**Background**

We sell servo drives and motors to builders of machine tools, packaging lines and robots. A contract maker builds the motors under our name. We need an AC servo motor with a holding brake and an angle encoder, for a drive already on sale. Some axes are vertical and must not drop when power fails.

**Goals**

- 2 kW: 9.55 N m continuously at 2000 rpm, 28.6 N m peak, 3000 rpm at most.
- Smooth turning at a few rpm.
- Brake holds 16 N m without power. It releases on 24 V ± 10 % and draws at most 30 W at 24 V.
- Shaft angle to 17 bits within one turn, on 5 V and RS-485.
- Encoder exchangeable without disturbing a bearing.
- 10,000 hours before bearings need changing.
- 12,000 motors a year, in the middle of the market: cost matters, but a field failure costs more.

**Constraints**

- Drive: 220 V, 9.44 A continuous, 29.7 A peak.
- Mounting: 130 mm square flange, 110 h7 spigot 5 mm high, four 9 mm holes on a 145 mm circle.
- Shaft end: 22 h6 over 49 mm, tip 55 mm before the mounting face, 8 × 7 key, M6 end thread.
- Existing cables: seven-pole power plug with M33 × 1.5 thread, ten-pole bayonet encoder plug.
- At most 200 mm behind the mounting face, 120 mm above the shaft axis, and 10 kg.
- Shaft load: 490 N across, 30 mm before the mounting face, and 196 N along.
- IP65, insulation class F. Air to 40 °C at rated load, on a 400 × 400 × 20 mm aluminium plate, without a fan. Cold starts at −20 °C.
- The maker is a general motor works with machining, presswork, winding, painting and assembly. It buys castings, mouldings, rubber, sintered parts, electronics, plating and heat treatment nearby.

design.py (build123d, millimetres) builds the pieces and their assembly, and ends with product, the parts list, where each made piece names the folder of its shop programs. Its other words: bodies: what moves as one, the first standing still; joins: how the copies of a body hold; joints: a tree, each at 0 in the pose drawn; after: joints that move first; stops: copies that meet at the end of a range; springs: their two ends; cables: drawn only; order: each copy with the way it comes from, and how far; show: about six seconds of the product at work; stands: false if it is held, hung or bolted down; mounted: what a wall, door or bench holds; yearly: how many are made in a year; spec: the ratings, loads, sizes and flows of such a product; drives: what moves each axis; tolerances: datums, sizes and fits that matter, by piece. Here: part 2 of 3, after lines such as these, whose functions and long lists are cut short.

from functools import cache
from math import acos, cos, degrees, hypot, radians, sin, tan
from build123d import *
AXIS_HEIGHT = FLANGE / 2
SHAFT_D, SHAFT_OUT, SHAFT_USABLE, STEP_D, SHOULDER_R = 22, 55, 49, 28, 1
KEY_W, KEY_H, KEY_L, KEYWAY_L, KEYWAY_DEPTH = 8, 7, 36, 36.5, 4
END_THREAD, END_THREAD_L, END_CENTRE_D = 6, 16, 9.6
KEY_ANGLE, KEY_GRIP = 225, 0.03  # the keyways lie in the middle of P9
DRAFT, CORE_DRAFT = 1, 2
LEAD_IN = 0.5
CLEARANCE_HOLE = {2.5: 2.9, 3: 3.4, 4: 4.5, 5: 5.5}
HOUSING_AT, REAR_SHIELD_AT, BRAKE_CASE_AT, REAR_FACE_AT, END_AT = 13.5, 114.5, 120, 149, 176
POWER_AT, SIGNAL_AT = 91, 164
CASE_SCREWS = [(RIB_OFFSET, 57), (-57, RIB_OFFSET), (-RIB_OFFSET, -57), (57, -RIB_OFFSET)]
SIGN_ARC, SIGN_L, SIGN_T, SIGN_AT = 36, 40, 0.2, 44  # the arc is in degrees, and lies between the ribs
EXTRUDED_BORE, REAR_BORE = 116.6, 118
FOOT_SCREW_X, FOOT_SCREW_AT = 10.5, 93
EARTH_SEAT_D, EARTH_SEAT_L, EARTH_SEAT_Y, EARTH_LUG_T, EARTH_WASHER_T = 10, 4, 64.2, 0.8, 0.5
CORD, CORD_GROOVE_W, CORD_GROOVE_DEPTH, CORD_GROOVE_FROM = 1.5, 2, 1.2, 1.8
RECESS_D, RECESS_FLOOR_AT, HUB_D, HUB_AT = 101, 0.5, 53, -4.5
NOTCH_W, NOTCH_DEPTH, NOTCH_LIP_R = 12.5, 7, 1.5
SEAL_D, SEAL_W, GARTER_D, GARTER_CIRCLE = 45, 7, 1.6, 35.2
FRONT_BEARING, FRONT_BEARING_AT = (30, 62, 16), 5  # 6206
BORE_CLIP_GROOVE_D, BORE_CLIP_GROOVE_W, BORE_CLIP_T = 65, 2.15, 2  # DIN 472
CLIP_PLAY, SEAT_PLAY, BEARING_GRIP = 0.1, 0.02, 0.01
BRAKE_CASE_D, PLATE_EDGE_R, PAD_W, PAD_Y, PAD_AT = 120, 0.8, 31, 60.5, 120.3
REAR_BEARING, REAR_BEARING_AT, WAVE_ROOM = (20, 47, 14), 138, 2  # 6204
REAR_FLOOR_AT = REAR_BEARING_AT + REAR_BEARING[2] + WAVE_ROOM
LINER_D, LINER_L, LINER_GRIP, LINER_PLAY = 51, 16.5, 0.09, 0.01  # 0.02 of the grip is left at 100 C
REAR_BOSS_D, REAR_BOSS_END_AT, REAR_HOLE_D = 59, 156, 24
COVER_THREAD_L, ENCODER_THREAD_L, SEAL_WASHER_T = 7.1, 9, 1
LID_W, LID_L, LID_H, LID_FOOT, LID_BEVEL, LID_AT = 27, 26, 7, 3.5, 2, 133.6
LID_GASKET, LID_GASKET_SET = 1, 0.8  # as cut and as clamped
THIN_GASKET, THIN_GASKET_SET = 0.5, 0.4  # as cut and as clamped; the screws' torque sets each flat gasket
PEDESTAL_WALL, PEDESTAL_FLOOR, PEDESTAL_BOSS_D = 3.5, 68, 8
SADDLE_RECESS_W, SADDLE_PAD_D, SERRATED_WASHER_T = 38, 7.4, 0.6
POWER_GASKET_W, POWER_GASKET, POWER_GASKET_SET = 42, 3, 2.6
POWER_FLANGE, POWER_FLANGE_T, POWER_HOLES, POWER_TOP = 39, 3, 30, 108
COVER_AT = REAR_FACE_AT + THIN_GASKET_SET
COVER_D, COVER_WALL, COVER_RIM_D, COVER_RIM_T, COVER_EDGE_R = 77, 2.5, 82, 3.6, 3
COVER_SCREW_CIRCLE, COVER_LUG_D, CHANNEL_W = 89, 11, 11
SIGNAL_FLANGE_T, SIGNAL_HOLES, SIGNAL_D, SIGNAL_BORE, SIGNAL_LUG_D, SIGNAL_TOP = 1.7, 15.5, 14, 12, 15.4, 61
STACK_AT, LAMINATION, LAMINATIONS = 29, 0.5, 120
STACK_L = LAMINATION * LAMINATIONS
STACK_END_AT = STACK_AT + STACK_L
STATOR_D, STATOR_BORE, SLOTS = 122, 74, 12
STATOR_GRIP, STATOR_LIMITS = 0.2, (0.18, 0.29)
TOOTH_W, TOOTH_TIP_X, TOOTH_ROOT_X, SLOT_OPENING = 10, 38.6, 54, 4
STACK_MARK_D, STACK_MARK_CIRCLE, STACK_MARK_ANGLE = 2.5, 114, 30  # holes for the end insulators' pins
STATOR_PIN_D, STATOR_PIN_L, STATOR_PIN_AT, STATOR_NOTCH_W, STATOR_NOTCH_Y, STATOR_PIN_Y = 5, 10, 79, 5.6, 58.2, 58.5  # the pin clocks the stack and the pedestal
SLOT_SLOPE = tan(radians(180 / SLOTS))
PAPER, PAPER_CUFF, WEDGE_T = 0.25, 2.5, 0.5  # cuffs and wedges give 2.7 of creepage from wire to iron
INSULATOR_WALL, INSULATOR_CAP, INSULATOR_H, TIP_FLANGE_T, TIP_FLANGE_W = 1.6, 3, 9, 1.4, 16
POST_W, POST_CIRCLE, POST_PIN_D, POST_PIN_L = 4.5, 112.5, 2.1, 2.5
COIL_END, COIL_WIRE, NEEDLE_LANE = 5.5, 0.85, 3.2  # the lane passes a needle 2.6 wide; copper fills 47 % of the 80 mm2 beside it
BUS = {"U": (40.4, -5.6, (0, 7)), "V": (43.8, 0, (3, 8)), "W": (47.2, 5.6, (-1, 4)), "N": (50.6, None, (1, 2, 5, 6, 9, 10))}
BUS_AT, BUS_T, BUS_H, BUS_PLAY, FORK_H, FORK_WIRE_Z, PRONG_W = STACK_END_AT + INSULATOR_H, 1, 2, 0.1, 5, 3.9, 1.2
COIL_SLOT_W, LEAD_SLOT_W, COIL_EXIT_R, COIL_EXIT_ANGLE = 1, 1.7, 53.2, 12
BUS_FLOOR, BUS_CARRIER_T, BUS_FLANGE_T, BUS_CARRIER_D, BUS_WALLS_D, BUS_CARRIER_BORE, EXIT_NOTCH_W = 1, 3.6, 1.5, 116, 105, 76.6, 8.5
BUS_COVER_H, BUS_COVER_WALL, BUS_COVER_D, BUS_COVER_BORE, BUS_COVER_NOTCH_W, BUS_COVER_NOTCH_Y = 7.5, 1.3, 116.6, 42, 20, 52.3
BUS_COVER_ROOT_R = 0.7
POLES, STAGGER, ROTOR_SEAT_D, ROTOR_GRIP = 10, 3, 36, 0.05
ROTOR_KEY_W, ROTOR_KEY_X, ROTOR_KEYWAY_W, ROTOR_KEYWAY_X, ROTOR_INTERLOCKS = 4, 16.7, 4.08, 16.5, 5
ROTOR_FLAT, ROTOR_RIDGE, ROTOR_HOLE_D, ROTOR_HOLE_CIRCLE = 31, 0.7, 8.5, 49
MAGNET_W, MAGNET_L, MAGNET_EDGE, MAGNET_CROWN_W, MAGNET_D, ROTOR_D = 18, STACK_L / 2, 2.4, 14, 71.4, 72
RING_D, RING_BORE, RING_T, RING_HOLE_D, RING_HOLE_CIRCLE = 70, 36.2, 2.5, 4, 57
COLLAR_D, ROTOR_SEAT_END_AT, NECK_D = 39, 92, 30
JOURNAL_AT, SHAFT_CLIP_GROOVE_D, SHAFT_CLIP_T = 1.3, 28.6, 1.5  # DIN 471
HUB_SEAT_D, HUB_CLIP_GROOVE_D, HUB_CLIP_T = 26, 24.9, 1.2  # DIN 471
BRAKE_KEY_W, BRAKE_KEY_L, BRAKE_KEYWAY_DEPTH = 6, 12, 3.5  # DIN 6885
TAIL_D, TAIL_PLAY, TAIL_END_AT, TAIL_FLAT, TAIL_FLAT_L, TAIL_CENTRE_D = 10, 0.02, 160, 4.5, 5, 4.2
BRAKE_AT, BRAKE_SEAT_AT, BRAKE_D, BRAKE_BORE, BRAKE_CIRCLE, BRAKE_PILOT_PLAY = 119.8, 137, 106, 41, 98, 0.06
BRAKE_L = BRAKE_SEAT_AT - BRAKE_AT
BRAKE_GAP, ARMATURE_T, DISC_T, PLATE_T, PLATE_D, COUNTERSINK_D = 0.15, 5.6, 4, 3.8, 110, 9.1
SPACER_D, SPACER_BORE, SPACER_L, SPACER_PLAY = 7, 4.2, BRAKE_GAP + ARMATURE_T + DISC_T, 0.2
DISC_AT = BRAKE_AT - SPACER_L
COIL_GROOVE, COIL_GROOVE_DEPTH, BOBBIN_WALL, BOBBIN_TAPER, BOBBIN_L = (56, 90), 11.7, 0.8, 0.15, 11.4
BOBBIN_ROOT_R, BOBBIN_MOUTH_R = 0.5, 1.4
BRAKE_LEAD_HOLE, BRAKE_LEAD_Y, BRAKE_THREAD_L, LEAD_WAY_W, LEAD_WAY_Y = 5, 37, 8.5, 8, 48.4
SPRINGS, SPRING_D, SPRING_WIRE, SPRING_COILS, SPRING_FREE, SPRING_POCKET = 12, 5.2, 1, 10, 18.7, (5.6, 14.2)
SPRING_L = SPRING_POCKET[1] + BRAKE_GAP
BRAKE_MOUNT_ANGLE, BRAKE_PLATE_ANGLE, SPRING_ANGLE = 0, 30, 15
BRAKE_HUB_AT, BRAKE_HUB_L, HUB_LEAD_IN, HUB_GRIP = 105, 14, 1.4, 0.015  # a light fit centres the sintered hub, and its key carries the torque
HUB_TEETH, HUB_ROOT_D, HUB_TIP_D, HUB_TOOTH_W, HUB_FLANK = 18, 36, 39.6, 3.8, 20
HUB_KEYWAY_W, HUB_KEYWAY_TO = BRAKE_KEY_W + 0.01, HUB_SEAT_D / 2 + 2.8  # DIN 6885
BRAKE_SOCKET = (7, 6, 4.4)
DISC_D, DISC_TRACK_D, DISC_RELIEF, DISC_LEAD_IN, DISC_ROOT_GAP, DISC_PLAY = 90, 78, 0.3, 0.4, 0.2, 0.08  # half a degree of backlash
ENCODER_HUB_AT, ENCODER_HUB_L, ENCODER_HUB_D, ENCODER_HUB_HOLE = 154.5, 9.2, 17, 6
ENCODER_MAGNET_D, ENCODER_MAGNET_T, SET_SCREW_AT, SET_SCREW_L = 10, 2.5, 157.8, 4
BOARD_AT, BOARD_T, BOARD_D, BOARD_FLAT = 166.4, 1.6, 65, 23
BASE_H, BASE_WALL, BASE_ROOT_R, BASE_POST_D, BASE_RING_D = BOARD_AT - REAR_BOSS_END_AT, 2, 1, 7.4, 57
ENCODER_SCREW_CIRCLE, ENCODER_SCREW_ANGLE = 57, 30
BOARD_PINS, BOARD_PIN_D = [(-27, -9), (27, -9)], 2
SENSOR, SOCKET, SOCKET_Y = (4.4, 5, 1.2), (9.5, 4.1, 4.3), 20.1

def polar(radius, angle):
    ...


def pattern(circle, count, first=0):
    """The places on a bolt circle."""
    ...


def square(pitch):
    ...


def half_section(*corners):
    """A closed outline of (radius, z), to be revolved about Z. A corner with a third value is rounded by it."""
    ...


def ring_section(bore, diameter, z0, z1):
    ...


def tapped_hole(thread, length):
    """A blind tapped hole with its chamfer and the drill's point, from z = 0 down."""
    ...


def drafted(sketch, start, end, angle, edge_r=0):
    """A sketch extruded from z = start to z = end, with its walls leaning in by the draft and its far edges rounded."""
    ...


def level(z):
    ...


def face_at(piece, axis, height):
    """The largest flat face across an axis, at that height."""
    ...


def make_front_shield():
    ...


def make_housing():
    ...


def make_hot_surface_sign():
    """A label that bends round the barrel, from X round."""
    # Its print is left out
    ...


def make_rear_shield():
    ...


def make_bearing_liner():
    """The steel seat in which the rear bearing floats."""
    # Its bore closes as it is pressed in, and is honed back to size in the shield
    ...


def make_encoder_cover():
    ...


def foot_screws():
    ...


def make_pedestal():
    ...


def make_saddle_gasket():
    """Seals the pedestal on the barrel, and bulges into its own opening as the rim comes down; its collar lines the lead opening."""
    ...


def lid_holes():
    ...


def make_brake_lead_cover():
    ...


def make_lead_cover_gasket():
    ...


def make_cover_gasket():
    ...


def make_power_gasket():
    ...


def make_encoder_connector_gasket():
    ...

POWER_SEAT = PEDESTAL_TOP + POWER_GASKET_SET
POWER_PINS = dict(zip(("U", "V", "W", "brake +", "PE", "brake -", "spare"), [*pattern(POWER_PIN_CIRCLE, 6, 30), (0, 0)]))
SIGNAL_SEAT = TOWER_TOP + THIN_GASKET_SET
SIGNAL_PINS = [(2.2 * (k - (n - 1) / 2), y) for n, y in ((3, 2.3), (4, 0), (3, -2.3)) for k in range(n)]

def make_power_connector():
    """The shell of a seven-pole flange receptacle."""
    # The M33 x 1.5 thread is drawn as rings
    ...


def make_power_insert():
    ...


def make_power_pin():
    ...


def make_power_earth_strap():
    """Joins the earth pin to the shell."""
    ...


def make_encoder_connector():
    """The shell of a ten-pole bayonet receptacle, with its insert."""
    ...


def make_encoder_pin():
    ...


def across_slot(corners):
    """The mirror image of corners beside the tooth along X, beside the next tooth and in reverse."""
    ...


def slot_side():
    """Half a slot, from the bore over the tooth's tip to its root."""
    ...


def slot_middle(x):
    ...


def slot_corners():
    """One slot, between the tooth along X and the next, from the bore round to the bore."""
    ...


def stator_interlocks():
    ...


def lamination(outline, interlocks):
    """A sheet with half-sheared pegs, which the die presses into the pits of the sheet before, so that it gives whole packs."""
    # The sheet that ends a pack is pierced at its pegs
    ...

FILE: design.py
def make_stator_lamination():
    with BuildSketch() as outline:
        Circle((STATOR_D + STATOR_GRIP) / 2)
        Circle(STATOR_BORE / 2, mode=Mode.SUBTRACT)
        with PolarLocations(0, SLOTS):
            Polygon(*slot_corners(), polar(STATOR_BORE / 2 - 2, 180 / SLOTS), align=None, mode=Mode.SUBTRACT)
        with PolarLocations(STACK_MARK_CIRCLE / 2, 3, STACK_MARK_ANGLE):
            Circle(STACK_MARK_D / 2, mode=Mode.SUBTRACT)
        with Locations((0, STATOR_NOTCH_Y)):
            Rectangle(STATOR_NOTCH_W, STATOR_PIN_L, align=(Align.CENTER, Align.MIN), mode=Mode.SUBTRACT)
    return lamination(outline.sketch, stator_interlocks())


def slot_strip(corners):
    """A strip of that section through the slot, with a cuff beyond each end of the stack."""
    with BuildPart() as strip:
        with BuildSketch(level(-PAPER_CUFF)):
            Polygon(*corners, align=None)
        extrude(amount=STACK_L + 2 * PAPER_CUFF, dir=(0, 0, 1))
    return strip.part


def make_slot_liner():
    """One piece of paper lines the slot from lip to lip."""
    back = slot_side()[1:]
    face = [(TOOTH_TIP_X + PAPER, back[0][1]), (TOOTH_TIP_X + PAPER, TOOTH_W / 2 + PAPER), (TOOTH_ROOT_X - PAPER, TOOTH_W / 2 + PAPER)]
    return slot_strip([*back, slot_middle(TOOTH_ROOT_X), *across_slot(back), *across_slot(face)[::-1], slot_middle(TOOTH_ROOT_X - PAPER), *face[::-1]])


def make_slot_wedge():
    """Closes the slot's opening under the coils, and laps both lips of the liner."""
    under, over, edge = TOOTH_TIP_X + PAPER, TOOTH_TIP_X + PAPER + WEDGE_T, TOOTH_W / 2 + PAPER + 0.1
    side = [(under, edge), (over, edge)]
    return slot_strip([slot_middle(under), *side, slot_middle(over), *across_slot(side)])


def coil_half_width(x):
    """From the tooth's middle to the needle's lane."""
    return x * SLOT_SLOPE - NEEDLE_LANE / 2 * hypot(1, SLOT_SLOPE)


def arm_pockets():
    """They keep the wall of the end insulator's arms even."""
    with BuildSketch() as pockets:
        with PolarLocations((TOOTH_TIP_X + TOOTH_ROOT_X) / 2, SLOTS):
            RectangleRounded(TOOTH_ROOT_X - TOOTH_TIP_X, TOOTH_W - 2 * INSULATOR_WALL, 1)
    return drafted(pockets.sketch, 0, INSULATOR_CAP - INSULATOR_WALL, CORE_DRAFT)


def make_end_insulator():
    """A star that is pinned to the stack's end at z = 0. Its arms back the paper's cuffs and carry the wire round the teeth, and its flanges hold the coil ends."""
    with BuildPart() as insulator:
        with BuildSketch(mode=Mode.PRIVATE) as flanges:
            with PolarLocations(TOOTH_TIP_X - TIP_FLANGE_T / 2, SLOTS):
                Rectangle(TIP_FLANGE_T, TIP_FLANGE_W)
            with PolarLocations(TOOTH_ROOT_X + INSULATOR_WALL / 2, SLOTS):
                Rectangle(INSULATOR_WALL, 2 * coil_half_width(TOOTH_ROOT_X))
            with PolarLocations(POST_CIRCLE / 2, 3, STACK_MARK_ANGLE):
                Rectangle(POST_W, POST_W)
        with BuildSketch():
            RegularPolygon(TOOTH_ROOT_X + INSULATOR_WALL, SLOTS, major_radius=False, rotation=180 / SLOTS)
            RegularPolygon(TOOTH_ROOT_X, SLOTS, major_radius=False, rotation=180 / SLOTS, mode=Mode.SUBTRACT)
            add(flanges.sketch)
        extrude(amount=INSULATOR_CAP)
        add(drafted(flanges.sketch, INSULATOR_CAP, INSULATOR_H, 0.5))
        with BuildPart(mode=Mode.PRIVATE) as arm:
            with BuildSketch(Plane.YZ.offset(TOOTH_TIP_X)) as section:
                Rectangle(TOOTH_W, INSULATOR_CAP, align=(Align.CENTER, Align.MIN))
                fillet(section.vertices().group_by(Axis.Y)[-1], 1)
            extrude(amount=TOOTH_ROOT_X - TOOTH_TIP_X)
        with PolarLocations(0, SLOTS):
            add(arm.part)
        add(arm_pockets(), mode=Mode.SUBTRACT)
        with PolarLocations(STACK_MARK_CIRCLE / 2, 3, STACK_MARK_ANGLE):
            add(locating_pin())
        with Locations(*[(x, y, INSULATOR_H) for x, y in pattern(POST_CIRCLE, 3, STACK_MARK_ANGLE)]):
            Hole(STACK_MARK_D / 2, POST_PIN_L + 0.5)
    return insulator.part


def locating_pin():
    """Moulded on, from z = 0 down."""
    with BuildPart() as pin:
        revolve(half_section((0, 0), (POST_PIN_D / 2, 0), (POST_PIN_D / 2, LEAD_IN - POST_PIN_L), (POST_PIN_D / 2 - 0.3, -POST_PIN_L), (0, -POST_PIN_L)), Axis.Z)
    return pin.part


def make_stator_coil():
    """66 turns round one tooth, drawn as their envelope about the middle of the stack."""
    ends = (TOOTH_TIP_X + PAPER + WEDGE_T, TOOTH_ROOT_X - PAPER)
    with BuildPart() as coil:
        for x in ends:
            with BuildSketch(Plane.YZ.offset(x)):
                RectangleRounded(2 * coil_half_width(x), STACK_L + 2 * (INSULATOR_CAP + COIL_END), 5.5)
        loft(ruled=True)
        with BuildSketch(Plane.YZ.offset(ends[0])):
            RectangleRounded(TOOTH_W + 2 * PAPER, STACK_L + 2 * INSULATOR_CAP, INSULATOR_CAP - PAPER_CUFF)
        extrude(amount=ends[1] - ends[0], mode=Mode.SUBTRACT)
    return coil.part


def coil_exit(tooth):
    """The angle at which a coil's free end rises, on the flank away from its partner."""
    return tooth * 360 / SLOTS + COIL_EXIT_ANGLE * (1 if tooth % 2 else -1)


def make_bus_carrier():
    """A ring with a groove for each phase and the star point, 3.5 of creepage apart. The coil ends pass its notches and are bent in over the walls."""
    bore, walls, rim = BUS_CARRIER_BORE / 2, BUS_WALLS_D / 2, BUS_CARRIER_D / 2
    with BuildPart() as carrier:
        revolve(half_section((bore, 0), (rim, 0), (rim, BUS_FLANGE_T), (walls, BUS_FLANGE_T), (walls - 0.1, BUS_CARRIER_T), (bore + 0.1, BUS_CARRIER_T)), Axis.Z)
        with BuildSketch(Plane.XZ):
            with Locations(*[(radius, BUS_FLOOR) for radius, *_ in BUS.values()]):
                Rectangle(BUS_T + BUS_PLAY, BUS_CARRIER_T, align=(Align.CENTER, Align.MIN))
        revolve(axis=Axis.Z, mode=Mode.SUBTRACT)
        with BuildSketch():
            with PolarLocations(walls + 0.1, SLOTS // 2, -180 / SLOTS):
                RectangleRounded(rim - walls + 2, EXIT_NOTCH_W, 0.8, align=(Align.MIN, Align.CENTER))
        extrude(amount=BUS_FLANGE_T, mode=Mode.SUBTRACT)
        with PolarLocations(POST_CIRCLE / 2, 3, STACK_MARK_ANGLE):
            add(locating_pin())
    return carrier.part


def lead_angle(name):
    radius, x, _ = BUS[name]
    return degrees(acos(x / radius))


def bus_forks(name):
    """(angle, slot width) of a ring's forks, in order."""
    _, lead_x, teeth = BUS[name]
    return sorted([(coil_exit(tooth), COIL_SLOT_W) for tooth in teeth] + ([] if lead_x is None else [(lead_angle(name), LEAD_SLOT_W)]))


def bus_span(name):
    """The first and last angle of a ring, which ends with its outer forks."""
    radius, forks = BUS[name][0], bus_forks(name)
    return [angle + way * degrees((slot / 2 + PRONG_W) / radius) for (angle, slot), way in ((forks[0], -1), (forks[-1], 1))]


def bus_ring(name):
    """A copper strip on edge, from X round. Its forks stand clear above the carrier, where tongs weld each wire in through its enamel."""
    radius, (first, last) = BUS[name][0], bus_span(name)
    bore, rim = 2 * radius - BUS_T, 2 * radius + BUS_T
    with BuildPart() as ring:
        revolve(ring_section(bore, rim, 0, BUS_H), Axis.Z, last - first)
        for angle, slot in bus_forks(name):
            arc = degrees((slot + 2 * PRONG_W) / radius)
            revolve(Rotation(0, 0, angle - first - arc / 2) * ring_section(bore, rim, BUS_H, FORK_H), Axis.Z, arc)
            with PolarLocations(radius, 1, angle - first):
                with Locations((0, 0, FORK_WIRE_Z - slot / 2)):
                    Box(2 * BUS_T, slot, FORK_H, align=(Align.CENTER, Align.CENTER, Align.MIN), mode=Mode.SUBTRACT)
    return ring.part


def make_bus_ring_u():
    return bus_ring("U")


def make_bus_ring_v():
    return bus_ring("V")


def make_bus_ring_w():
    return bus_ring("W")


def make_star_ring():
    return bus_ring("N")


def bus_cover_notch():
    """The way for the leads."""
    with BuildSketch() as notch:
        with Locations((0, BUS_COVER_NOTCH_Y)):
            RectangleRounded(BUS_COVER_NOTCH_W, BUS_COVER_NOTCH_W, 2, align=(Align.CENTER, Align.MIN))
    return drafted(notch.sketch, BUS_COVER_H, 0, 4)


def make_bus_cover():
    """Covers the live rings, and walls the winding off from the brake's dust. It pilots in the carrier, whose underside is z = 0, and stands on its flange."""
    bore, pilot, rim, wall = BUS_COVER_BORE / 2, BUS_CARRIER_BORE / 2, BUS_COVER_D / 2, BUS_COVER_WALL
    top, roof, root = BUS_COVER_H, BUS_COVER_H - BUS_COVER_WALL, BUS_COVER_ROOT_R
    with BuildPart() as cover:
        revolve(half_section((bore, roof), (pilot - wall - 0.1, roof, root), (pilot - wall, BUS_FLANGE_T), (pilot - 0.4, BUS_FLANGE_T), (pilot - 0.05, BUS_FLANGE_T + LEAD_IN), (pilot + 0.05, roof, root),
                             (rim - wall - 0.1, roof, root), (rim - wall, BUS_FLANGE_T), (rim, BUS_FLANGE_T), (rim - 0.1, top, root + wall), (bore, top)), Axis.Z)
        add(bus_cover_notch(), mode=Mode.SUBTRACT)
    return cover.part


# ---------------------------------------------------------------- Rotor

COLLAR_AT = FRONT_BEARING_AT + FRONT_BEARING[2]
ROTOR_SEAT_AT = STACK_AT - RING_T
HUB_CLIP_AT = BRAKE_HUB_AT + BRAKE_HUB_L
BRAKE_KEY_AT = BRAKE_HUB_AT + BRAKE_HUB_L / 2


def shaft_steps():
    """(diameter, from, to) from the tip to the tail."""
    tail_at = REAR_BEARING_AT + REAR_BEARING[2]
    ends = [(SHAFT_D, SHAFT_USABLE - SHAFT_OUT), (STEP_D, JOURNAL_AT), (FRONT_BEARING[0] + BEARING_GRIP, COLLAR_AT), (COLLAR_D, ROTOR_SEAT_AT), (ROTOR_SEAT_D + ROTOR_GRIP, ROTOR_SEAT_END_AT),
            (NECK_D, BRAKE_HUB_AT), (HUB_SEAT_D + HUB_GRIP, REAR_BEARING_AT), (REAR_BEARING[0] + BEARING_GRIP, tail_at), (TAIL_D - TAIL_PLAY, TAIL_END_AT)]
    return [(d, start, end) for (d, end), start in zip(ends, [-SHAFT_OUT, *(end for _, end in ends)])]


def shaft_outline():
    """(radius, z): each step has a lead-in at the end that faces away from the collar."""
    corners = []
    for d, start, end in shaft_steps():
        r = d / 2
        if end <= ROTOR_SEAT_AT:
            corners += [(r - LEAD_IN, start), (r, start + LEAD_IN), (r, end)]
        else:
            corners += [(r, start), (r, end - LEAD_IN), (r - LEAD_IN, end)]
    return corners


def shaft_grooves():
    """(diameter, from, to) of the circlip grooves."""
    return [(SHAFT_CLIP_GROOVE_D, FRONT_BEARING_AT - SHAFT_CLIP_T - CLIP_PLAY, FRONT_BEARING_AT), (HUB_CLIP_GROOVE_D, HUB_CLIP_AT, HUB_CLIP_AT + HUB_CLIP_T + CLIP_PLAY)]


def make_shaft():
    with BuildPart() as shaft:
        revolve(half_section((0, -SHAFT_OUT), *shaft_outline(), (0, TAIL_END_AT)), Axis.Z)
        fillet([e for e in shaft.edges().filter_by(GeomType.CIRCLE) if abs(e.arc_center.Z - SHAFT_USABLE + SHAFT_OUT) < 0.01 and abs(e.radius - SHAFT_D / 2) < 0.01], SHOULDER_R)
        for d, start, end in shaft_grooves():
            revolve(ring_section(d, COLLAR_D, start, end), Axis.Z, mode=Mode.SUBTRACT)
        with Locations(Location((0, 0, -SHAFT_OUT), (180, 0, 0))):
            add(tapped_hole(END_THREAD, END_THREAD_L), mode=Mode.SUBTRACT)
            CounterSinkHole(END_THREAD / 2 - 0.5, END_CENTRE_D / 2, 5, 60)
        revolve(half_section((0, TAIL_END_AT), (TAIL_CENTRE_D / 2, TAIL_END_AT), (0, TAIL_END_AT - TAIL_CENTRE_D / 2 * tan(radians(60)))), Axis.Z, mode=Mode.SUBTRACT)
        with Locations((TAIL_FLAT, 0, TAIL_END_AT)):
            Box(TAIL_D, TAIL_D, TAIL_FLAT_L, align=(Align.MIN, Align.CENTER, Align.MAX), mode=Mode.SUBTRACT)
        with BuildSketch(Plane.YZ.offset(SHAFT_D / 2 - KEYWAY_DEPTH)):
            with Locations((0, -SHAFT_OUT)):
                SlotOverall(2 * KEYWAY_L, KEY_W - KEY_GRIP, rotation=90)
        extrude(amount=KEY_H, mode=Mode.SUBTRACT)
        with BuildSketch(Plane.YZ.offset(HUB_SEAT_D / 2 - BRAKE_KEYWAY_DEPTH)):
            with Locations((0, BRAKE_KEY_AT)):
                SlotOverall(BRAKE_KEY_L, BRAKE_KEY_W - KEY_GRIP, rotation=90)
        extrude(amount=BRAKE_KEY_W, mode=Mode.SUBTRACT)
        with BuildSketch(Plane.YZ.offset(ROTOR_KEYWAY_X)):
            with Locations((0, (STACK_AT + ROTOR_SEAT_END_AT) / 2)):
                SlotCenterToCenter(ROTOR_SEAT_END_AT - STACK_AT, ROTOR_KEYWAY_W, rotation=90)
        extrude(amount=ROTOR_KEY_W, mode=Mode.SUBTRACT)
    return shaft.part


def make_output_key():
    """DIN 6885, one end round; X is its height."""
    with BuildPart() as key:
        with BuildSketch(Plane.YZ):
            SlotOverall(2 * KEY_L, KEY_W, rotation=90)
        extrude(amount=KEY_H)
        chamfer(key.faces().filter_by(Axis.X).edges(), 0.3)
        split(bisect_by=Plane.XY)
    return key.part


def make_brake_key():
    with BuildPart() as key:
        with BuildSketch(Plane.YZ):
            SlotOverall(BRAKE_KEY_L, BRAKE_KEY_W, rotation=90)
        extrude(amount=BRAKE_KEY_W)
        chamfer(key.faces().filter_by(Axis.X).edges(), 0.25)
    return key.part


def rotor_corners():
    """Ten flats for the magnets, half the stagger off the key, with a ridge between each two."""
    seat = MAGNET_W / 2 + 0.1
    pole = [(ROTOR_FLAT + ROTOR_RIDGE, -seat), (ROTOR_FLAT, -seat), (ROTOR_FLAT, seat), (ROTOR_FLAT + ROTOR_RIDGE, seat)]
    return [(x * c - y * s, x * s + y * c) for c, s in pattern(2, POLES, STAGGER / 2) for x, y in pole]


def rotor_interlocks():
    return pattern(RING_HOLE_CIRCLE, ROTOR_INTERLOCKS, STAGGER / 2 + 180 / POLES)


def rotor_outline():
    """A tongue in the bore, along X, runs in the shaft's long keyway."""
    with BuildSketch() as outline:
        Polygon(*rotor_corners(), align=None)
        Circle(ROTOR_SEAT_D / 2, mode=Mode.SUBTRACT)
        with Locations((ROTOR_KEY_X, 0)):
            Rectangle(ROTOR_KEY_W / 2, ROTOR_KEY_W, align=(Align.MIN, Align.CENTER))
        with PolarLocations(ROTOR_HOLE_CIRCLE / 2, POLES, STAGGER / 2):
            Circle(ROTOR_HOLE_D / 2, mode=Mode.SUBTRACT)
    return outline.sketch


def make_rotor_lamination():
    return lamination(rotor_outline(), rotor_interlocks())


def make_rotor_magnet():
    """A loaf with thin edges, against cogging; X is radial from the shaft."""
    crown = ((MAGNET_D / 2) ** 2 - (MAGNET_CROWN_W / 2) ** 2) ** 0.5
    edge = ROTOR_FLAT + MAGNET_EDGE
    with BuildPart() as magnet:
        with BuildSketch():
            with BuildLine():
                Polyline((crown, MAGNET_CROWN_W / 2), (edge, MAGNET_W / 2), (ROTOR_FLAT, MAGNET_W / 2), (ROTOR_FLAT, -MAGNET_W / 2), (edge, -MAGNET_W / 2), (crown, -MAGNET_CROWN_W / 2))
                ThreePointArc((crown, -MAGNET_CROWN_W / 2), (MAGNET_D / 2, 0), (crown, MAGNET_CROWN_W / 2))
            make_face()
        extrude(amount=MAGNET_L)
    return magnet.part


def plain_ring(bore, diameter, length):
    with BuildPart() as ring:
        revolve(ring_section(bore, diameter, 0, length), Axis.Z)
    return ring.part


def make_magnet_band():
    return plain_ring(MAGNET_D, ROTOR_D, STACK_L)


def make_balance_ring():
    """Its holes clear the pack's last pegs, and take the balancing putty."""
    with BuildPart() as ring:
        with BuildSketch():
            Circle(RING_D / 2)
            Circle(RING_BORE / 2, mode=Mode.SUBTRACT)
            with PolarLocations(RING_HOLE_CIRCLE / 2, POLES, 180 / POLES):
                Circle(RING_HOLE_D / 2, mode=Mode.SUBTRACT)
        extrude(amount=RING_T)
    return ring.part


# ---------------------------------------------------------------- Brake


def make_brake_body():
    bore, rim = BRAKE_BORE / 2, BRAKE_D / 2
    with BuildPart() as body:
        revolve(half_section((bore, 0), (rim, 0), (rim, BRAKE_L - LEAD_IN), (rim - LEAD_IN, BRAKE_L), (bore, BRAKE_L)), Axis.Z)
        revolve(ring_section(*COIL_GROOVE, 0, COIL_GROOVE_DEPTH), Axis.Z, mode=Mode.SUBTRACT)
        with BuildSketch():
            with PolarLocations(BRAKE_CIRCLE / 2, SPRINGS, SPRING_ANGLE):
                Circle(SPRING_POCKET[0] / 2)
        extrude(amount=SPRING_POCKET[1], mode=Mode.SUBTRACT)
        with Locations(*[(x, y, BRAKE_L) for x, y in pattern(BRAKE_CIRCLE, 3, BRAKE_MOUNT_ANGLE)], *[Location((x, y, 0), (180, 0, 0)) for x, y in pattern(BRAKE_CIRCLE, 3, BRAKE_PLATE_ANGLE)]):
            add(tapped_hole(4, BRAKE_THREAD_L), mode=Mode.SUBTRACT)
        # The coil's leads leave at the back, and end at a socket in the channel along the top
        with Locations((0, BRAKE_LEAD_Y)):
            Hole(BRAKE_LEAD_HOLE / 2)
        with BuildSketch():
            with Locations((0, LEAD_WAY_Y)):
                Rectangle(LEAD_WAY_W, LEAD_WAY_W, align=(Align.CENTER, Align.MIN))
        extrude(amount=BRAKE_L, mode=Mode.SUBTRACT)
    return body.part


def bobbin_corners():
    """(radius, z) round the bobbin; its flanges thin toward the rim."""
    bore, rim = COIL_GROOVE[0] / 2 + 0.1, COIL_GROOVE[1] / 2 - 0.4
    tube, root = bore + 0.25 + BOBBIN_WALL, BOBBIN_WALL + BOBBIN_TAPER
    return [(bore, 0, BOBBIN_MOUTH_R), (rim, 0), (rim, BOBBIN_WALL), (tube, root, BOBBIN_ROOT_R), (tube, BOBBIN_L - root, BOBBIN_ROOT_R), (rim, BOBBIN_L - BOBBIN_WALL), (rim, BOBBIN_L),
            (bore + 0.15, BOBBIN_L, BOBBIN_MOUTH_R)]


def make_brake_bobbin():
    with BuildPart() as bobbin:
        revolve(half_section(*bobbin_corners()), Axis.Z)
        with Locations((0, BRAKE_LEAD_Y, BOBBIN_L)):
            Hole(BRAKE_LEAD_HOLE / 2 - 0.3, 2)
    return bobbin.part


def make_brake_coil():
    """790 turns of 0.4 mm, 25 ohms, drawn as their envelope."""
    with BuildPart() as coil:
        revolve(half_section(*bobbin_corners()[2:6]), Axis.Z)
    return coil.part


def brake_ring(diameter, *notches):
    """A flat ring with sets of three notches (first angle, width, radius of the floor, corner), open to the rim. Any of three ways for the leads may lie at the top."""
    with BuildSketch() as ring:
        Circle(diameter / 2)
        for angle, width, floor, corner in [(90, LEAD_WAY_W, LEAD_WAY_Y, 2.5), *notches]:
            with PolarLocations(floor + 3 * width / 2, 3, angle):
                RectangleRounded(3 * width, width, corner, mode=Mode.SUBTRACT)
        fillet([v for v in ring.vertices() if abs(hypot(v.X, v.Y) - diameter / 2) < 0.01 and abs(v.Y) > 1], 1)
        Circle(BRAKE_BORE / 2, mode=Mode.SUBTRACT)
    return ring.sketch


def make_armature():
    notch = SPACER_D + SPACER_PLAY
    with BuildPart() as armature:
        extrude(brake_ring(BRAKE_D, (BRAKE_PLATE_ANGLE, notch, (BRAKE_CIRCLE - notch) / 2, 3)), ARMATURE_T)
    return armature.part


def make_brake_plate():
    """The disc rubs on z = 0."""
    with BuildPart() as plate:
        extrude(brake_ring(PLATE_D), PLATE_T)
        with Locations(*[(x, y, PLATE_T) for x, y in pattern(BRAKE_CIRCLE, 3, BRAKE_PLATE_ANGLE)]):
            CounterSinkHole(CLEARANCE_HOLE[4] / 2, COUNTERSINK_D / 2, counter_sink_angle=90)
    return plate.part


def make_brake_spacer():
    return plain_ring(SPACER_BORE, SPACER_D, SPACER_L)


def make_brake_spring():
    return plain_ring(SPRING_D - 2 * SPRING_WIRE, SPRING_D, SPRING_L)


def hub_teeth(play=0, gap=0):
    """The toothed outline that hub and disc share; the disc has play at each flank, and a gap at root and tip."""
    root, tip = HUB_ROOT_D / 2, HUB_TIP_D / 2
    flank = [(x, HUB_TOOTH_W / 2 + play - (x - root) * tan(radians(HUB_FLANK))) for x in (root + gap, tip + gap)]
    tooth = [*[(x, -y) for x, y in flank], *flank[::-1]]
    with BuildSketch() as teeth:
        Polygon(*[(x * c - y * s, x * s + y * c) for c, s in pattern(2, HUB_TEETH) for x, y in tooth], align=None)
    return teeth.sketch


def brake_hub_pressing(stock):
    """Teeth and bore have a lead-in at each end; stock is left in the bore."""
    bore, nose, land, rim = HUB_SEAT_D / 2, HUB_ROOT_D / 2 + 0.3, HUB_ROOT_D / 2 + 0.3 + HUB_LEAD_IN, HUB_TIP_D / 2 + 1
    end = [(bore - 1, LEAD_IN), (bore, LEAD_IN), (bore + LEAD_IN, 0), (nose, 0), (land, HUB_LEAD_IN), (rim, HUB_LEAD_IN)]
    with BuildPart() as hub:
        with BuildSketch():
            add(hub_teeth())
            Circle(bore - stock, mode=Mode.SUBTRACT)
        extrude(amount=BRAKE_HUB_L)
        revolve(half_section(*end, *[(r, BRAKE_HUB_L - z) for r, z in reversed(end)]), Axis.Z, mode=Mode.INTERSECT)
    return hub.part


def make_brake_hub():
    with BuildPart() as hub:
        add(brake_hub_pressing(0))
        with BuildSketch():
            Rectangle(HUB_KEYWAY_TO, HUB_KEYWAY_W, align=(Align.MIN, Align.CENTER))
        extrude(amount=BRAKE_HUB_L, mode=Mode.SUBTRACT)
    return hub.part


def friction_disc_moulding(stock):
    """Only its outer track rubs; stock is left on both faces of that. Its teeth have a lead-in on both sides."""
    track, rim = DISC_TRACK_D / 2, DISC_D / 2
    near, far, ramp = -stock, DISC_T + stock, DISC_RELIEF + stock
    with BuildPart() as disc:
        revolve(half_section((0, DISC_RELIEF), (track - DISC_RELIEF, DISC_RELIEF), (track - DISC_RELIEF + ramp, near), (rim, near), (rim - 0.1, far),
                             (track - DISC_RELIEF + ramp, far), (track - DISC_RELIEF, DISC_T - DISC_RELIEF), (0, DISC_T - DISC_RELIEF)), Axis.Z)
        extrude(hub_teeth(DISC_PLAY, DISC_ROOT_GAP), DISC_T, dir=(0, 0, 1), mode=Mode.SUBTRACT)
        chamfer([edge for face in disc.faces().filter_by(Axis.Z) if DISC_RELIEF / 2 < face.center().Z < DISC_T - DISC_RELIEF / 2 for edge in face.inner_wires()[0].edges()], DISC_LEAD_IN)
    return disc.part


def make_friction_disc():
    return friction_disc_moulding(0)


# ---------------------------------------------------------------- Encoder


def encoder_hub_outline():
    """(radius, z): the seat on the shaft's tail, and the magnet's recess."""
    seat, rim, hole = TAIL_END_AT - ENCODER_HUB_AT, ENCODER_HUB_D / 2, ENCODER_HUB_HOLE / 2
    recess, magnet = (ENCODER_MAGNET_D + 0.05) / 2, ENCODER_HUB_L - ENCODER_MAGNET_T
    return [(TAIL_D / 2 + 0.3, 0), (rim - 0.3, 0), (rim, 0.3), (rim, ENCODER_HUB_L - 0.3), (rim - 0.3, ENCODER_HUB_L), (recess + 0.3, ENCODER_HUB_L), (recess, ENCODER_HUB_L - 0.3), (recess, magnet),
            (hole, magnet), (hole, seat), (TAIL_D / 2, seat), (TAIL_D / 2, 0.3)]


def make_encoder_hub():
    with BuildPart() as hub:
        revolve(half_section(*encoder_hub_outline()), Axis.Z)
        with BuildSketch(Plane.YZ):
            with Locations((0, SET_SCREW_AT - ENCODER_HUB_AT)):
                Circle(3 / 2)
        extrude(amount=ENCODER_HUB_D, mode=Mode.SUBTRACT)
    return hub.part


def make_encoder_magnet():
    with BuildPart() as magnet:
        Cylinder(ENCODER_MAGNET_D / 2, ENCODER_MAGNET_T, align=(Align.CENTER, Align.CENTER, Align.MIN))
        chamfer(magnet.edges().filter_by(GeomType.CIRCLE), 0.15)
    return magnet.part


def make_encoder_base():
    """A cup that pilots in the rear shield and carries the board on three posts and two pins."""
    pilot, ring = REAR_HOLE_D / 2 - 0.06, BASE_RING_D / 2
    posts = pattern(ENCODER_SCREW_CIRCLE, 3, ENCODER_SCREW_ANGLE)
    with BuildPart() as base:
        revolve(half_section((pilot - 1.6, -2), (pilot - 0.4, -2), (pilot, -1.6), (pilot, 0), (ring + BASE_WALL / 2, 0), (ring + BASE_WALL / 2 - 0.1, BASE_H - 3), (ring - BASE_WALL / 2 + 0.1, BASE_H - 3),
                             (ring - BASE_WALL / 2, BASE_WALL), (pilot - 1.5, BASE_WALL)), Axis.Z)
        with BuildSketch(mode=Mode.PRIVATE) as pillars:
            with Locations(*posts):
                Circle(BASE_POST_D / 2)
            with Locations(*BOARD_PINS):
                Circle(BOARD_PIN_D)
        add(drafted(pillars.sketch, 0, BASE_H, DRAFT))
        # Wall and posts are blended into each other and into the floor
        fillet([e for e in base.edges().filter_by(GeomType.BSPLINE) if e.bounding_box().size.Z > BASE_WALL], BASE_ROOT_R + 0.2)
        fillet(face_at(base, Axis.Z, BASE_WALL).outer_wire().edges(), BASE_ROOT_R)
        with BuildSketch(mode=Mode.PRIVATE) as pins:
            with Locations(*BOARD_PINS):
                Circle(BOARD_PIN_D / 2 - 0.05)
        add(drafted(pins.sketch, BASE_H, BASE_H + BOARD_T, 3))
        with BuildSketch(mode=Mode.PRIVATE) as holes:
            with Locations(*posts):
                Circle(CLEARANCE_HOLE[3] / 2 + 0.1)
        add(drafted(holes.sketch, BASE_H, 0, 0.6), mode=Mode.SUBTRACT)
    return base.part


def make_encoder_board():
    with BuildPart() as board:
        with BuildSketch():
            Circle(BOARD_D / 2)
            with Locations((0, BOARD_FLAT)):
                Rectangle(BOARD_D, BOARD_D, align=(Align.CENTER, Align.MIN), mode=Mode.SUBTRACT)
            with Locations(*pattern(ENCODER_SCREW_CIRCLE, 3, ENCODER_SCREW_ANGLE)):
                Circle(3.2 / 2, mode=Mode.SUBTRACT)
            with Locations(*BOARD_PINS):
                Circle(BOARD_PIN_D / 2, mode=Mode.SUBTRACT)
        extrude(amount=BOARD_T)
    return board.part


def make_angle_sensor():
    """TSSOP-16, hanging under the board."""
    with BuildPart() as chip:
        Box(*SENSOR, align=(Align.CENTER, Align.CENTER, Align.MAX))
    return chip.part


def keyed_mouth(width, height):
    with BuildSketch() as mouth:
        Rectangle(width, height)
        with Locations((width / 4, height / 2)):
            Rectangle(1, 0.6)
    return mouth.sketch


def make_encoder_socket():
    """Five-pole header that lies on the board and opens toward +Y."""
    with BuildPart() as socket:
        Box(*SOCKET, align=(Align.CENTER, Align.CENTER, Align.MIN))
        extrude(Plane.XZ.offset(-SOCKET[1] / 2) * Pos(0, SOCKET[2] / 2) * keyed_mouth(SOCKET[0] - 2, 2.6), SOCKET[1] - 1, mode=Mode.SUBTRACT)
    return socket.part


def make_encoder_plug():
    with BuildPart() as plug:
        extrude(Plane.XZ.offset(-SOCKET[1] / 2 - 2) * Pos(0, SOCKET[2] / 2) * keyed_mouth(SOCKET[0] - 2, 2.6), SOCKET[1] + 1)
    return plug.part


def make_brake_socket():
    """Two-pole in-line socket; Y runs along the wires."""
    with BuildPart() as socket:
        Box(*BRAKE_SOCKET, align=(Align.CENTER, Align.MIN, Align.MAX))
        extrude(Plane.XZ * Pos(0, -BRAKE_SOCKET[2] / 2) * keyed_mouth(5.4, 2.6), -4, mode=Mode.SUBTRACT)
    return socket.part


def make_brake_plug():
    with BuildPart() as plug:
        extrude(Plane.XZ.offset(1.5) * Pos(0, -BRAKE_SOCKET[2] / 2) * keyed_mouth(5.4, 2.6), -5.5)
    return plug.part


# ---------------------------------------------------------------- Standard parts

FRONT_RACE, REAR_RACE = (40, 9.5), (28.6, 7.9)  # the inner ring's shoulder and the ball


def bearing_inner(size, shoulder, ball, balls):
    """The inner ring with the balls."""
    # The cage is left out
    bore, outside, width = size
    with BuildPart() as ring:
        revolve(half_section((bore / 2 + 1, 0), (shoulder / 2, 0), (shoulder / 2, width), (bore / 2 + 1, width), (bore / 2, width - 1), (bore / 2, 1)), Axis.Z)
        with Locations((0, 0, width / 2)):
            Torus((bore + outside) / 4, ball / 2 - 0.1, mode=Mode.SUBTRACT)
        with Locations(*[(x, y, width / 2) for x, y in pattern((bore + outside) / 2, balls, 10)]):
            Sphere(ball / 2)
    return ring.part

def bearing_outer(size, shoulder, ball):
    """The outer ring with both seals."""
    bore, outside, width = size
    rim, lip, land = outside / 2, shoulder / 2 + 0.02, (outside + bore - shoulder) / 2
    with BuildPart() as ring:
        revolve(half_section((lip, 0.4), (land, 0.4), (land, 0), (rim - 1, 0), (rim, 1), (rim, width - 1), (rim - 1, width), (land, width), (land, width - 0.4), (lip, width - 0.4),
                             (lip, width - 1.6), (land, width - 1.6), (land, 1.6), (lip, 1.6)), Axis.Z)
        with Locations((0, 0, width / 2)):
            Torus((bore + outside) / 4, ball / 2 + 0.02, mode=Mode.SUBTRACT)
    return ring.part


def make_front_bearing_inner():
    return bearing_inner(FRONT_BEARING, *FRONT_RACE, 9)


def make_front_bearing_outer():
    return bearing_outer(FRONT_BEARING, *FRONT_RACE)


def make_rear_bearing_inner():
    return bearing_inner(REAR_BEARING, *REAR_RACE, 8)


def make_rear_bearing_outer():
    return bearing_outer(REAR_BEARING, *REAR_RACE)


def make_oil_seal():
    """Its open side, with the sprung lip, faces the driven machine."""
    rim, lip = SEAL_D / 2, STEP_D / 2
    with BuildPart() as seal:
        revolve(half_section((rim - 0.5, 0), (rim, 0.5), (rim, SEAL_W - 0.5), (rim - 0.5, SEAL_W), (lip + 1.6, SEAL_W), (lip + 1.6, 5), (lip, 2.4), (lip, 1.8), (lip + 0.8, 0.8), (lip + 2.2, 0.8),
                             (lip + 2.8, 2), (lip + 3, 5), (rim - 2.4, 5), (rim - 2.2, 0.4), (rim - 1.8, 0)), Axis.Z)
    return seal.part


def make_oil_seal_spring():
    """The garter round the lip."""
    # Its coils are drawn as a plain ring
    with BuildPart() as spring:
        with Locations((0, 0, 2)):
            Torus(GARTER_CIRCLE / 2, GARTER_D / 2)
    return spring.part


def circlip(bore, diameter, thickness, lugs_out):
    """DIN 471 has its lugs outside, DIN 472 inside."""
    at = diameter / 2 - 0.3 if lugs_out else bore / 2 + 0.3
    with BuildPart() as clip:
        with BuildSketch():
            Circle(diameter / 2)
            Circle(bore / 2, mode=Mode.SUBTRACT)
            Rectangle(3, diameter, align=(Align.CENTER, Align.MIN), mode=Mode.SUBTRACT)
            with Locations((-3.4, (at**2 - 3.4**2) ** 0.5), (3.4, (at**2 - 3.4**2) ** 0.5)):
                Circle(2.1)
                Circle(1, mode=Mode.SUBTRACT)
        extrude(amount=thickness)
    return clip.part


def make_bore_circlip():
    return circlip(55.6, BORE_CLIP_GROOVE_D, BORE_CLIP_T, False)


def make_shaft_circlip():
    return circlip(SHAFT_CLIP_GROOVE_D, 35.6, SHAFT_CLIP_T, True)


def make_hub_circlip():
    return circlip(HUB_CLIP_GROOVE_D, 31.2, HUB_CLIP_T, True)


def make_wave_washer():
    """Its ends overlap, so it springs out and clings in the liner."""
    # Four waves that stand 3.8 high when free are drawn closed, and 0.2 higher than their room
    strip, width, steps = 0.5, 3.4, 24
    rise = (WAVE_ROOM + 0.2 - strip) / 2
    with BuildPart() as washer:
        for half in (0, 180):
            for k in range(steps + 1):
                angle = half + k * 180 / steps
                with BuildSketch(Plane.XZ.rotated((0, 0, angle))):
                    with Locations(((REAR_BEARING[1] + LINER_PLAY - width) / 2, WAVE_ROOM / 2 + rise * sin(radians(4 * angle)))):
                        Rectangle(width, strip)
            loft(ruled=True)
    return washer.part


def o_ring(bore):
    with BuildPart() as ring:
        Torus((bore + CORD) / 2, CORD / 2)
    return ring.part


def make_front_o_ring():
    return o_ring(STATOR_D - 2 * CORD)


def make_rear_o_ring():
    return o_ring(REAR_BORE - 2 * CORD)


def make_earth_lug():
    """M4 ring lug with its barrel bent up."""
    with BuildPart() as lug:
        with BuildSketch():
            Circle(4)
            Rectangle(3, 6, align=(Align.CENTER, Align.MAX))
            Circle(4.3 / 2, mode=Mode.SUBTRACT)
        extrude(amount=EARTH_LUG_T)
        with Locations((0, -6.4, EARTH_LUG_T / 2)):
            Cylinder(1.8, 6, align=(Align.CENTER, Align.CENTER, Align.MIN))
    return lug.part


def make_earth_washer():
    return plain_ring(4.3, 9, EARTH_WASHER_T)


def make_pedestal_washer():
    # Its serrations are left out
    return plain_ring(4.3, 8, SERRATED_WASHER_T)


def make_brake_screw_seal():
    return plain_ring(4, 7.2, SEAL_WASHER_T)


def make_stator_pin():
    with BuildPart() as pin:
        Cylinder(STATOR_PIN_D / 2, STATOR_PIN_L, align=(Align.CENTER, Align.CENTER, Align.MIN))
        chamfer(pin.edges().filter_by(GeomType.CIRCLE), 0.5)
    return pin.part


def screw_shank(thread, length):
    tip = 0.12 * thread
    return [(0, -length), (thread / 2 - tip, -length), (thread / 2, tip - length), (thread / 2, 0)]


def cap_screw(thread, length):
    """ISO 4762."""
    head, key = {4: (7, 3), 5: (8.5, 4)}[thread]
    with BuildPart() as screw:
        revolve(half_section(*screw_shank(thread, length), (head / 2, 0), (head / 2, 0.9 * thread), (head / 2 - 0.08 * thread, thread), (0, thread)), Axis.Z)
        with BuildSketch(level(thread)):
            RegularPolygon(key / 2, 6, major_radius=False)
        extrude(amount=-0.55 * thread, mode=Mode.SUBTRACT)
    return screw.part


def countersunk_screw(thread, length):
    """ISO 10642."""
    head = 1.12 * thread
    with BuildPart() as screw:
        revolve(half_section(*screw_shank(thread, length)[:-1], (thread / 2, thread / 2 - head), (head, 0), (0, 0)), Axis.Z)
        with BuildSketch():
            RegularPolygon(0.625 * thread / 2, 6, major_radius=False)
        extrude(amount=-0.4 * thread, mode=Mode.SUBTRACT)
    return screw.part


def set_screw(thread, length):
    """ISO 4026."""
    with BuildPart() as screw:
        revolve(half_section(*screw_shank(thread, length), (0, 0)), Axis.Z)
        with BuildSketch():
            RegularPolygon(thread / 4, 6, major_radius=False)
        extrude(amount=-0.52 * thread, mode=Mode.SUBTRACT)
    return screw.part


def pan_screw(thread, length):
    """ISO 7045, cross recess."""
    head, height = {2.5: (5, 2.1), 3: (5.6, 2.4)}[thread]
    with BuildPart() as screw:
        revolve(half_section(*screw_shank(thread, length), (head / 2, 0), (head / 2, height), (0, height)), Axis.Z)
        fillet(screw.edges().sort_by(Axis.Z)[-1], height / 2)
        with BuildSketch(level(height)):
            Rectangle(0.55 * head, 0.7)
            Rectangle(0.7, 0.55 * head)
        extrude(amount=-0.55 * height, mode=Mode.SUBTRACT)
    return screw.part


# ---------------------------------------------------------------- Assembly: the shaft lies along y, and the mounting face at y = 0


def on_axis(station, angle=0, x=0, y=0):
    """Places a round piece at a station, turned about the shaft, or off the shaft by its own x and y."""
    return Location((0, station, AXIS_HEIGHT), (-90, 0, 180)) * Location((x, y, 0), (0, 0, angle))


def facing_front(station, angle=0, x=0, y=0):
    return on_axis(station, angle, x, y) * Rotation(180, 0, 0)


def on_top(station, height=0, x=0, y=0):
    """Places an upright piece above the shaft."""
    return Location((x, station + y, AXIS_HEIGHT + height))


TEETH = [k * 360 / SLOTS for k in range(SLOTS)]
ROWS = [KEY_ANGLE - STAGGER / 2, KEY_ANGLE + STAGGER / 2]
MAGNETS = [(STACK_AT + row * MAGNET_L, first + k * 360 / POLES) for row, first in enumerate(ROWS) for k in range(POLES)]
PACK = LAMINATIONS // 2
LID_SEAT = PAD_Y + LID_GASKET_SET
BRAKE_PLUG_AT, BRAKE_PLUG_TOP = 127, LEAD_WAY_Y + BRAKE_SOCKET[2]
BUS_RING_AT = BUS_AT + BUS_FLOOR

if __name__ == "__main__":
    stator_lamination, rotor_lamination, magnet = make_stator_lamination(), make_rotor_lamination(), make_rotor_magnet()
    insulator, slot_liner, slot_wedge, coil = make_end_insulator(), make_slot_liner(), make_slot_wedge(), make_stator_coil()
    balance_ring, spacer, spring, hot_surface_sign = make_balance_ring(), make_brake_spacer(), make_brake_spring(), make_hot_surface_sign()
    power_pin, encoder_pin, pedestal_washer, screw_seal = make_power_pin(), make_encoder_pin(), make_pedestal_washer(), make_brake_screw_seal()
    m5x20, m4x20, m4x10, m4x20_countersunk = cap_screw(5, 20), cap_screw(4, 20), cap_screw(4, 10), countersunk_screw(4, 20)
    m3x20, m3x12, m25x8 = pan_screw(3, 20), pan_screw(3, 12), pan_screw(2.5, 8)
    assembly = Compound(children=[
        on_axis(0) * make_front_shield(),  # Front shield-1
        on_axis(HOUSING_AT) * make_housing(),  # Housing-1
        *[on_axis(SIGN_AT, side - SIGN_ARC / 2) * hot_surface_sign for side in (0, 180)],  # Hot-surface sign
        on_axis(REAR_SHIELD_AT) * make_rear_shield(),  # Rear shield-1
        on_axis(REAR_FLOOR_AT - LINER_L) * make_bearing_liner(),  # Bearing liner-1
        on_axis(COVER_AT) * make_encoder_cover(),  # Encoder cover-1
        on_axis(COVER_AT - THIN_GASKET) * make_cover_gasket(),  # Cover gasket-1
        on_axis(HOUSING_AT + CORD_GROOVE_FROM + CORD_GROOVE_W / 2) * make_front_o_ring(),  # Front O-ring-1
        on_axis(REAR_SHIELD_AT - CORD_GROOVE_FROM - CORD_GROOVE_W / 2) * make_rear_o_ring(),  # Rear O-ring-1
        on_axis(HUB_AT) * make_oil_seal(),  # Oil seal-1
        on_axis(HUB_AT) * make_oil_seal_spring(),  # Oil seal spring-1
        *[facing_front(NOTCH_DEPTH, 0, x, y) * m5x20 for x, y in CASE_SCREWS],  # Case screw, thread lock
        *[on_axis(BRAKE_CASE_AT, 0, x, y) * m5x20 for x, y in CASE_SCREWS],  # Case screw, thread lock
        *[on_axis(COVER_AT + COVER_RIM_T, 0, x, y) * m4x10 for x, y in pattern(COVER_SCREW_CIRCLE, 4, 45)],  # Cover screw, thread lock
        on_top(POWER_AT) * make_saddle_gasket(),  # Saddle gasket-1
        on_top(POWER_AT) * make_pedestal(),  # Pedestal-1
        *[on_top(POWER_AT, PEDESTAL_FLOOR, x, y) * pedestal_washer for x, y in foot_screws()],  # Pedestal washer
        *[on_top(POWER_AT, PEDESTAL_FLOOR + SERRATED_WASHER_T, x, y) * m4x10 for x, y in foot_screws()],  # Pedestal screw, thread lock
        on_top(FOOT_SCREW_AT, EARTH_SEAT_Y) * make_earth_lug(),  # Earth lug-1
        on_top(FOOT_SCREW_AT, EARTH_SEAT_Y + EARTH_LUG_T) * make_earth_washer(),  # Earth washer-1
        on_top(FOOT_SCREW_AT, EARTH_SEAT_Y + EARTH_LUG_T + EARTH_WASHER_T) * cap_screw(4, 6),  # Earth screw-1
        on_top(POWER_AT, POWER_SEAT - POWER_GASKET) * make_power_gasket(),  # Power gasket-1
        on_top(POWER_AT) * make_power_connector(),  # Power connector-1
        on_top(POWER_AT) * make_power_insert(),  # Power insert-1
        on_top(POWER_AT) * make_power_earth_strap(),  # Power earth strap-1
        *[on_top(POWER_AT, 0, x, y) * power_pin for x, y in POWER_PINS.values()],  # Power pin
        *[on_top(POWER_AT, POWER_SEAT + POWER_FLANGE_T, x, y) * m3x12 for x, y in square(POWER_HOLES)],  # Power connector screw, thread lock
        on_top(LID_AT, LID_SEAT - LID_GASKET) * make_lead_cover_gasket(),  # Lead cover gasket-1
        on_top(LID_AT, LID_SEAT) * make_brake_lead_cover(),  # Brake lead cover-1
        *[on_top(LID_AT, LID_SEAT + LID_FOOT, x, y) * m25x8 for x, y in lid_holes()],  # Lead cover screw, thread lock
        on_top(BRAKE_PLUG_AT, BRAKE_PLUG_TOP) * make_brake_socket(),  # Brake socket-1
        on_top(BRAKE_PLUG_AT, BRAKE_PLUG_TOP) * make_brake_plug(),  # Brake plug-1
        on_top(SIGNAL_AT, SIGNAL_SEAT - THIN_GASKET) * make_encoder_connector_gasket(),  # Encoder connector gasket-1
        on_top(SIGNAL_AT) * make_encoder_connector(),  # Encoder connector-1
        *[on_top(SIGNAL_AT, 0, x, y) * encoder_pin for x, y in SIGNAL_PINS],  # Encoder pin
        *[on_top(SIGNAL_AT, SIGNAL_SEAT + SIGNAL_FLANGE_T, x, y) * m25x8 for x, y in square(SIGNAL_HOLES)],  # Encoder connector screw, thread lock
        *[on_axis(STACK_AT + k * LAMINATION) * stator_lamination for k in range(LAMINATIONS)],  # Stator lamination
        on_top(STATOR_PIN_AT, STATOR_PIN_Y) * make_stator_pin(),  # Stator pin-1
        *[on_axis(STACK_AT, angle) * slot_liner for angle in TEETH],  # Slot liner
        facing_front(STACK_AT, 180) * insulator,  # End insulator-1
        on_axis(STACK_END_AT) * insulator,  # End insulator-2
        *[on_axis(STACK_AT + STACK_L / 2, angle) * coil for angle in TEETH],  # Stator coil
        *[on_axis(STACK_AT, angle) * slot_wedge for angle in TEETH],  # Slot wedge
        on_axis(BUS_AT) * make_bus_carrier(),  # Bus carrier-1
        on_axis(BUS_RING_AT, bus_span("U")[0]) * make_bus_ring_u(),  # Bus ring U-1
        on_axis(BUS_RING_AT, bus_span("V")[0]) * make_bus_ring_v(),  # Bus ring V-1
        on_axis(BUS_RING_AT, bus_span("W")[0]) * make_bus_ring_w(),  # Bus ring W-1
        on_axis(BUS_RING_AT, bus_span("N")[0]) * make_star_ring(),  # Star ring-1
        on_axis(BUS_AT) * make_bus_cover(),  # Bus cover-1
        on_axis(0, KEY_ANGLE) * make_shaft(),  # Shaft-1
        on_axis(-SHAFT_OUT, KEY_ANGLE) * Pos(SHAFT_D / 2 - KEYWAY_DEPTH) * make_output_key(),  # Output key-1
        *[facing_front(STACK_AT + STACK_L / 2 - k * LAMINATION, KEY_ANGLE) * rotor_lamination for k in range(PACK)],  # Rotor lamination
        *[on_axis(STACK_AT + STACK_L / 2 + k * LAMINATION, KEY_ANGLE) * rotor_lamination for k in range(PACK)],  # Rotor lamination
        *[on_axis(station, angle) * magnet for station, angle in MAGNETS],  # Rotor magnet
        on_axis(STACK_AT) * make_magnet_band(),  # Magnet band-1
        *[on_axis(station, angle) * balance_ring for station, angle in zip((ROTOR_SEAT_AT, STACK_END_AT), ROWS)],  # Balance ring
        on_axis(FRONT_BEARING_AT) * make_front_bearing_inner(),  # Front bearing inner-1
        on_axis(FRONT_BEARING_AT) * make_front_bearing_outer(),  # Front bearing outer-1
        on_axis(COLLAR_AT) * make_bore_circlip(),  # Bore circlip-1
        on_axis(FRONT_BEARING_AT - SHAFT_CLIP_T) * make_shaft_circlip(),  # Shaft circlip-1
        on_axis(REAR_BEARING_AT) * make_rear_bearing_inner(),  # Rear bearing inner-1
        on_axis(REAR_BEARING_AT) * make_rear_bearing_outer(),  # Rear bearing outer-1
        on_axis(REAR_BEARING_AT + REAR_BEARING[2]) * make_wave_washer(),  # Wave washer-1
        on_axis(BRAKE_KEY_AT, KEY_ANGLE) * Pos(HUB_SEAT_D / 2 - BRAKE_KEYWAY_DEPTH) * make_brake_key(),  # Brake key-1
        on_axis(BRAKE_HUB_AT, KEY_ANGLE) * make_brake_hub(),  # Brake hub-1
        on_axis(HUB_CLIP_AT) * make_hub_circlip(),  # Hub circlip-1
        on_axis(DISC_AT, KEY_ANGLE) * make_friction_disc(),  # Friction disc-1
        on_axis(BRAKE_AT) * make_brake_body(),  # Brake body-1
        on_axis(BRAKE_AT + COIL_GROOVE_DEPTH - BOBBIN_L) * make_brake_bobbin(),  # Brake bobbin-1
        on_axis(BRAKE_AT + COIL_GROOVE_DEPTH - BOBBIN_L) * make_brake_coil(),  # Brake coil-1
        on_axis(DISC_AT + DISC_T) * make_armature(),  # Armature-1
        facing_front(DISC_AT, 180) * make_brake_plate(),  # Brake plate-1
        *[on_axis(BRAKE_AT - BRAKE_GAP, 0, x, y) * spring for x, y in pattern(BRAKE_CIRCLE, SPRINGS, SPRING_ANGLE)],  # Brake spring
        *[on_axis(DISC_AT, 0, x, y) * spacer for x, y in pattern(BRAKE_CIRCLE, 3, BRAKE_PLATE_ANGLE)],  # Brake spacer
        *[facing_front(DISC_AT - PLATE_T, 0, x, y) * m4x20_countersunk for x, y in pattern(BRAKE_CIRCLE, 3, BRAKE_PLATE_ANGLE)],  # Brake plate screw, thread lock
        *[on_axis(REAR_FACE_AT, 0, x, y) * screw_seal for x, y in pattern(BRAKE_CIRCLE, 3, BRAKE_MOUNT_ANGLE)],  # Brake screw seal
        *[on_axis(REAR_FACE_AT + SEAL_WASHER_T, 0, x, y) * m4x20 for x, y in pattern(BRAKE_CIRCLE, 3, BRAKE_MOUNT_ANGLE)],  # Brake screw, thread lock
        on_axis(ENCODER_HUB_AT, KEY_ANGLE) * make_encoder_hub(),  # Encoder hub-1
        on_axis(ENCODER_HUB_AT + ENCODER_HUB_L - ENCODER_MAGNET_T) * make_encoder_magnet(),  # Encoder magnet-1
        on_axis(SET_SCREW_AT, KEY_ANGLE) * Location((TAIL_FLAT + SET_SCREW_L, 0, 0), (0, 90, 0)) * set_screw(3, SET_SCREW_L),  # Encoder hub screw, thread lock-1
        on_axis(REAR_BOSS_END_AT) * make_encoder_base(),  # Encoder base-1
        on_axis(BOARD_AT) * make_encoder_board(),  # Encoder board-1
        on_axis(BOARD_AT) * make_angle_sensor(),  # Angle sensor-1
        on_axis(BOARD_AT + BOARD_T, 0, 0, SOCKET_Y) * make_encoder_socket(),  # Encoder socket-1
        on_axis(BOARD_AT + BOARD_T, 0, 0, SOCKET_Y) * make_encoder_plug(),  # Encoder plug-1
        *[on_axis(BOARD_AT + BOARD_T, 0, x, y) * m3x20 for x, y in pattern(ENCODER_SCREW_CIRCLE, 3, ENCODER_SCREW_ANGLE)],  # Encoder screw, thread lock
    ])


def copies(name, last, first=1):
    return [f"{name}-{k}" for k in range(first, last + 1)]


def made(name, material, finish, **more):
    return {name: {"folder": name.lower().replace(" ", "_"), "material": material, "finish": finish, **more}}


def bought(name, what, finish, **more):
    return {name: {"bought": what, "finish": finish, **more}}


def spot(x, y, station):
    """A point of the product from a round piece's x and y."""
    return [-x, station, AXIS_HEIGHT + y]


def wire(d, colour, *points):
    return {"d": d, "finish": colour, "through": [["case", *point] for point in points]}


def outward(angle):
    x, y = polar(1, angle)
    return [-x, 0, y]


LEFT, RIGHT, FRONT, REAR, UP, DOWN = [-1, 0, 0], [1, 0, 0], [0, -1, 0], [0, 1, 0], [0, 0, 1], [0, 0, -1]
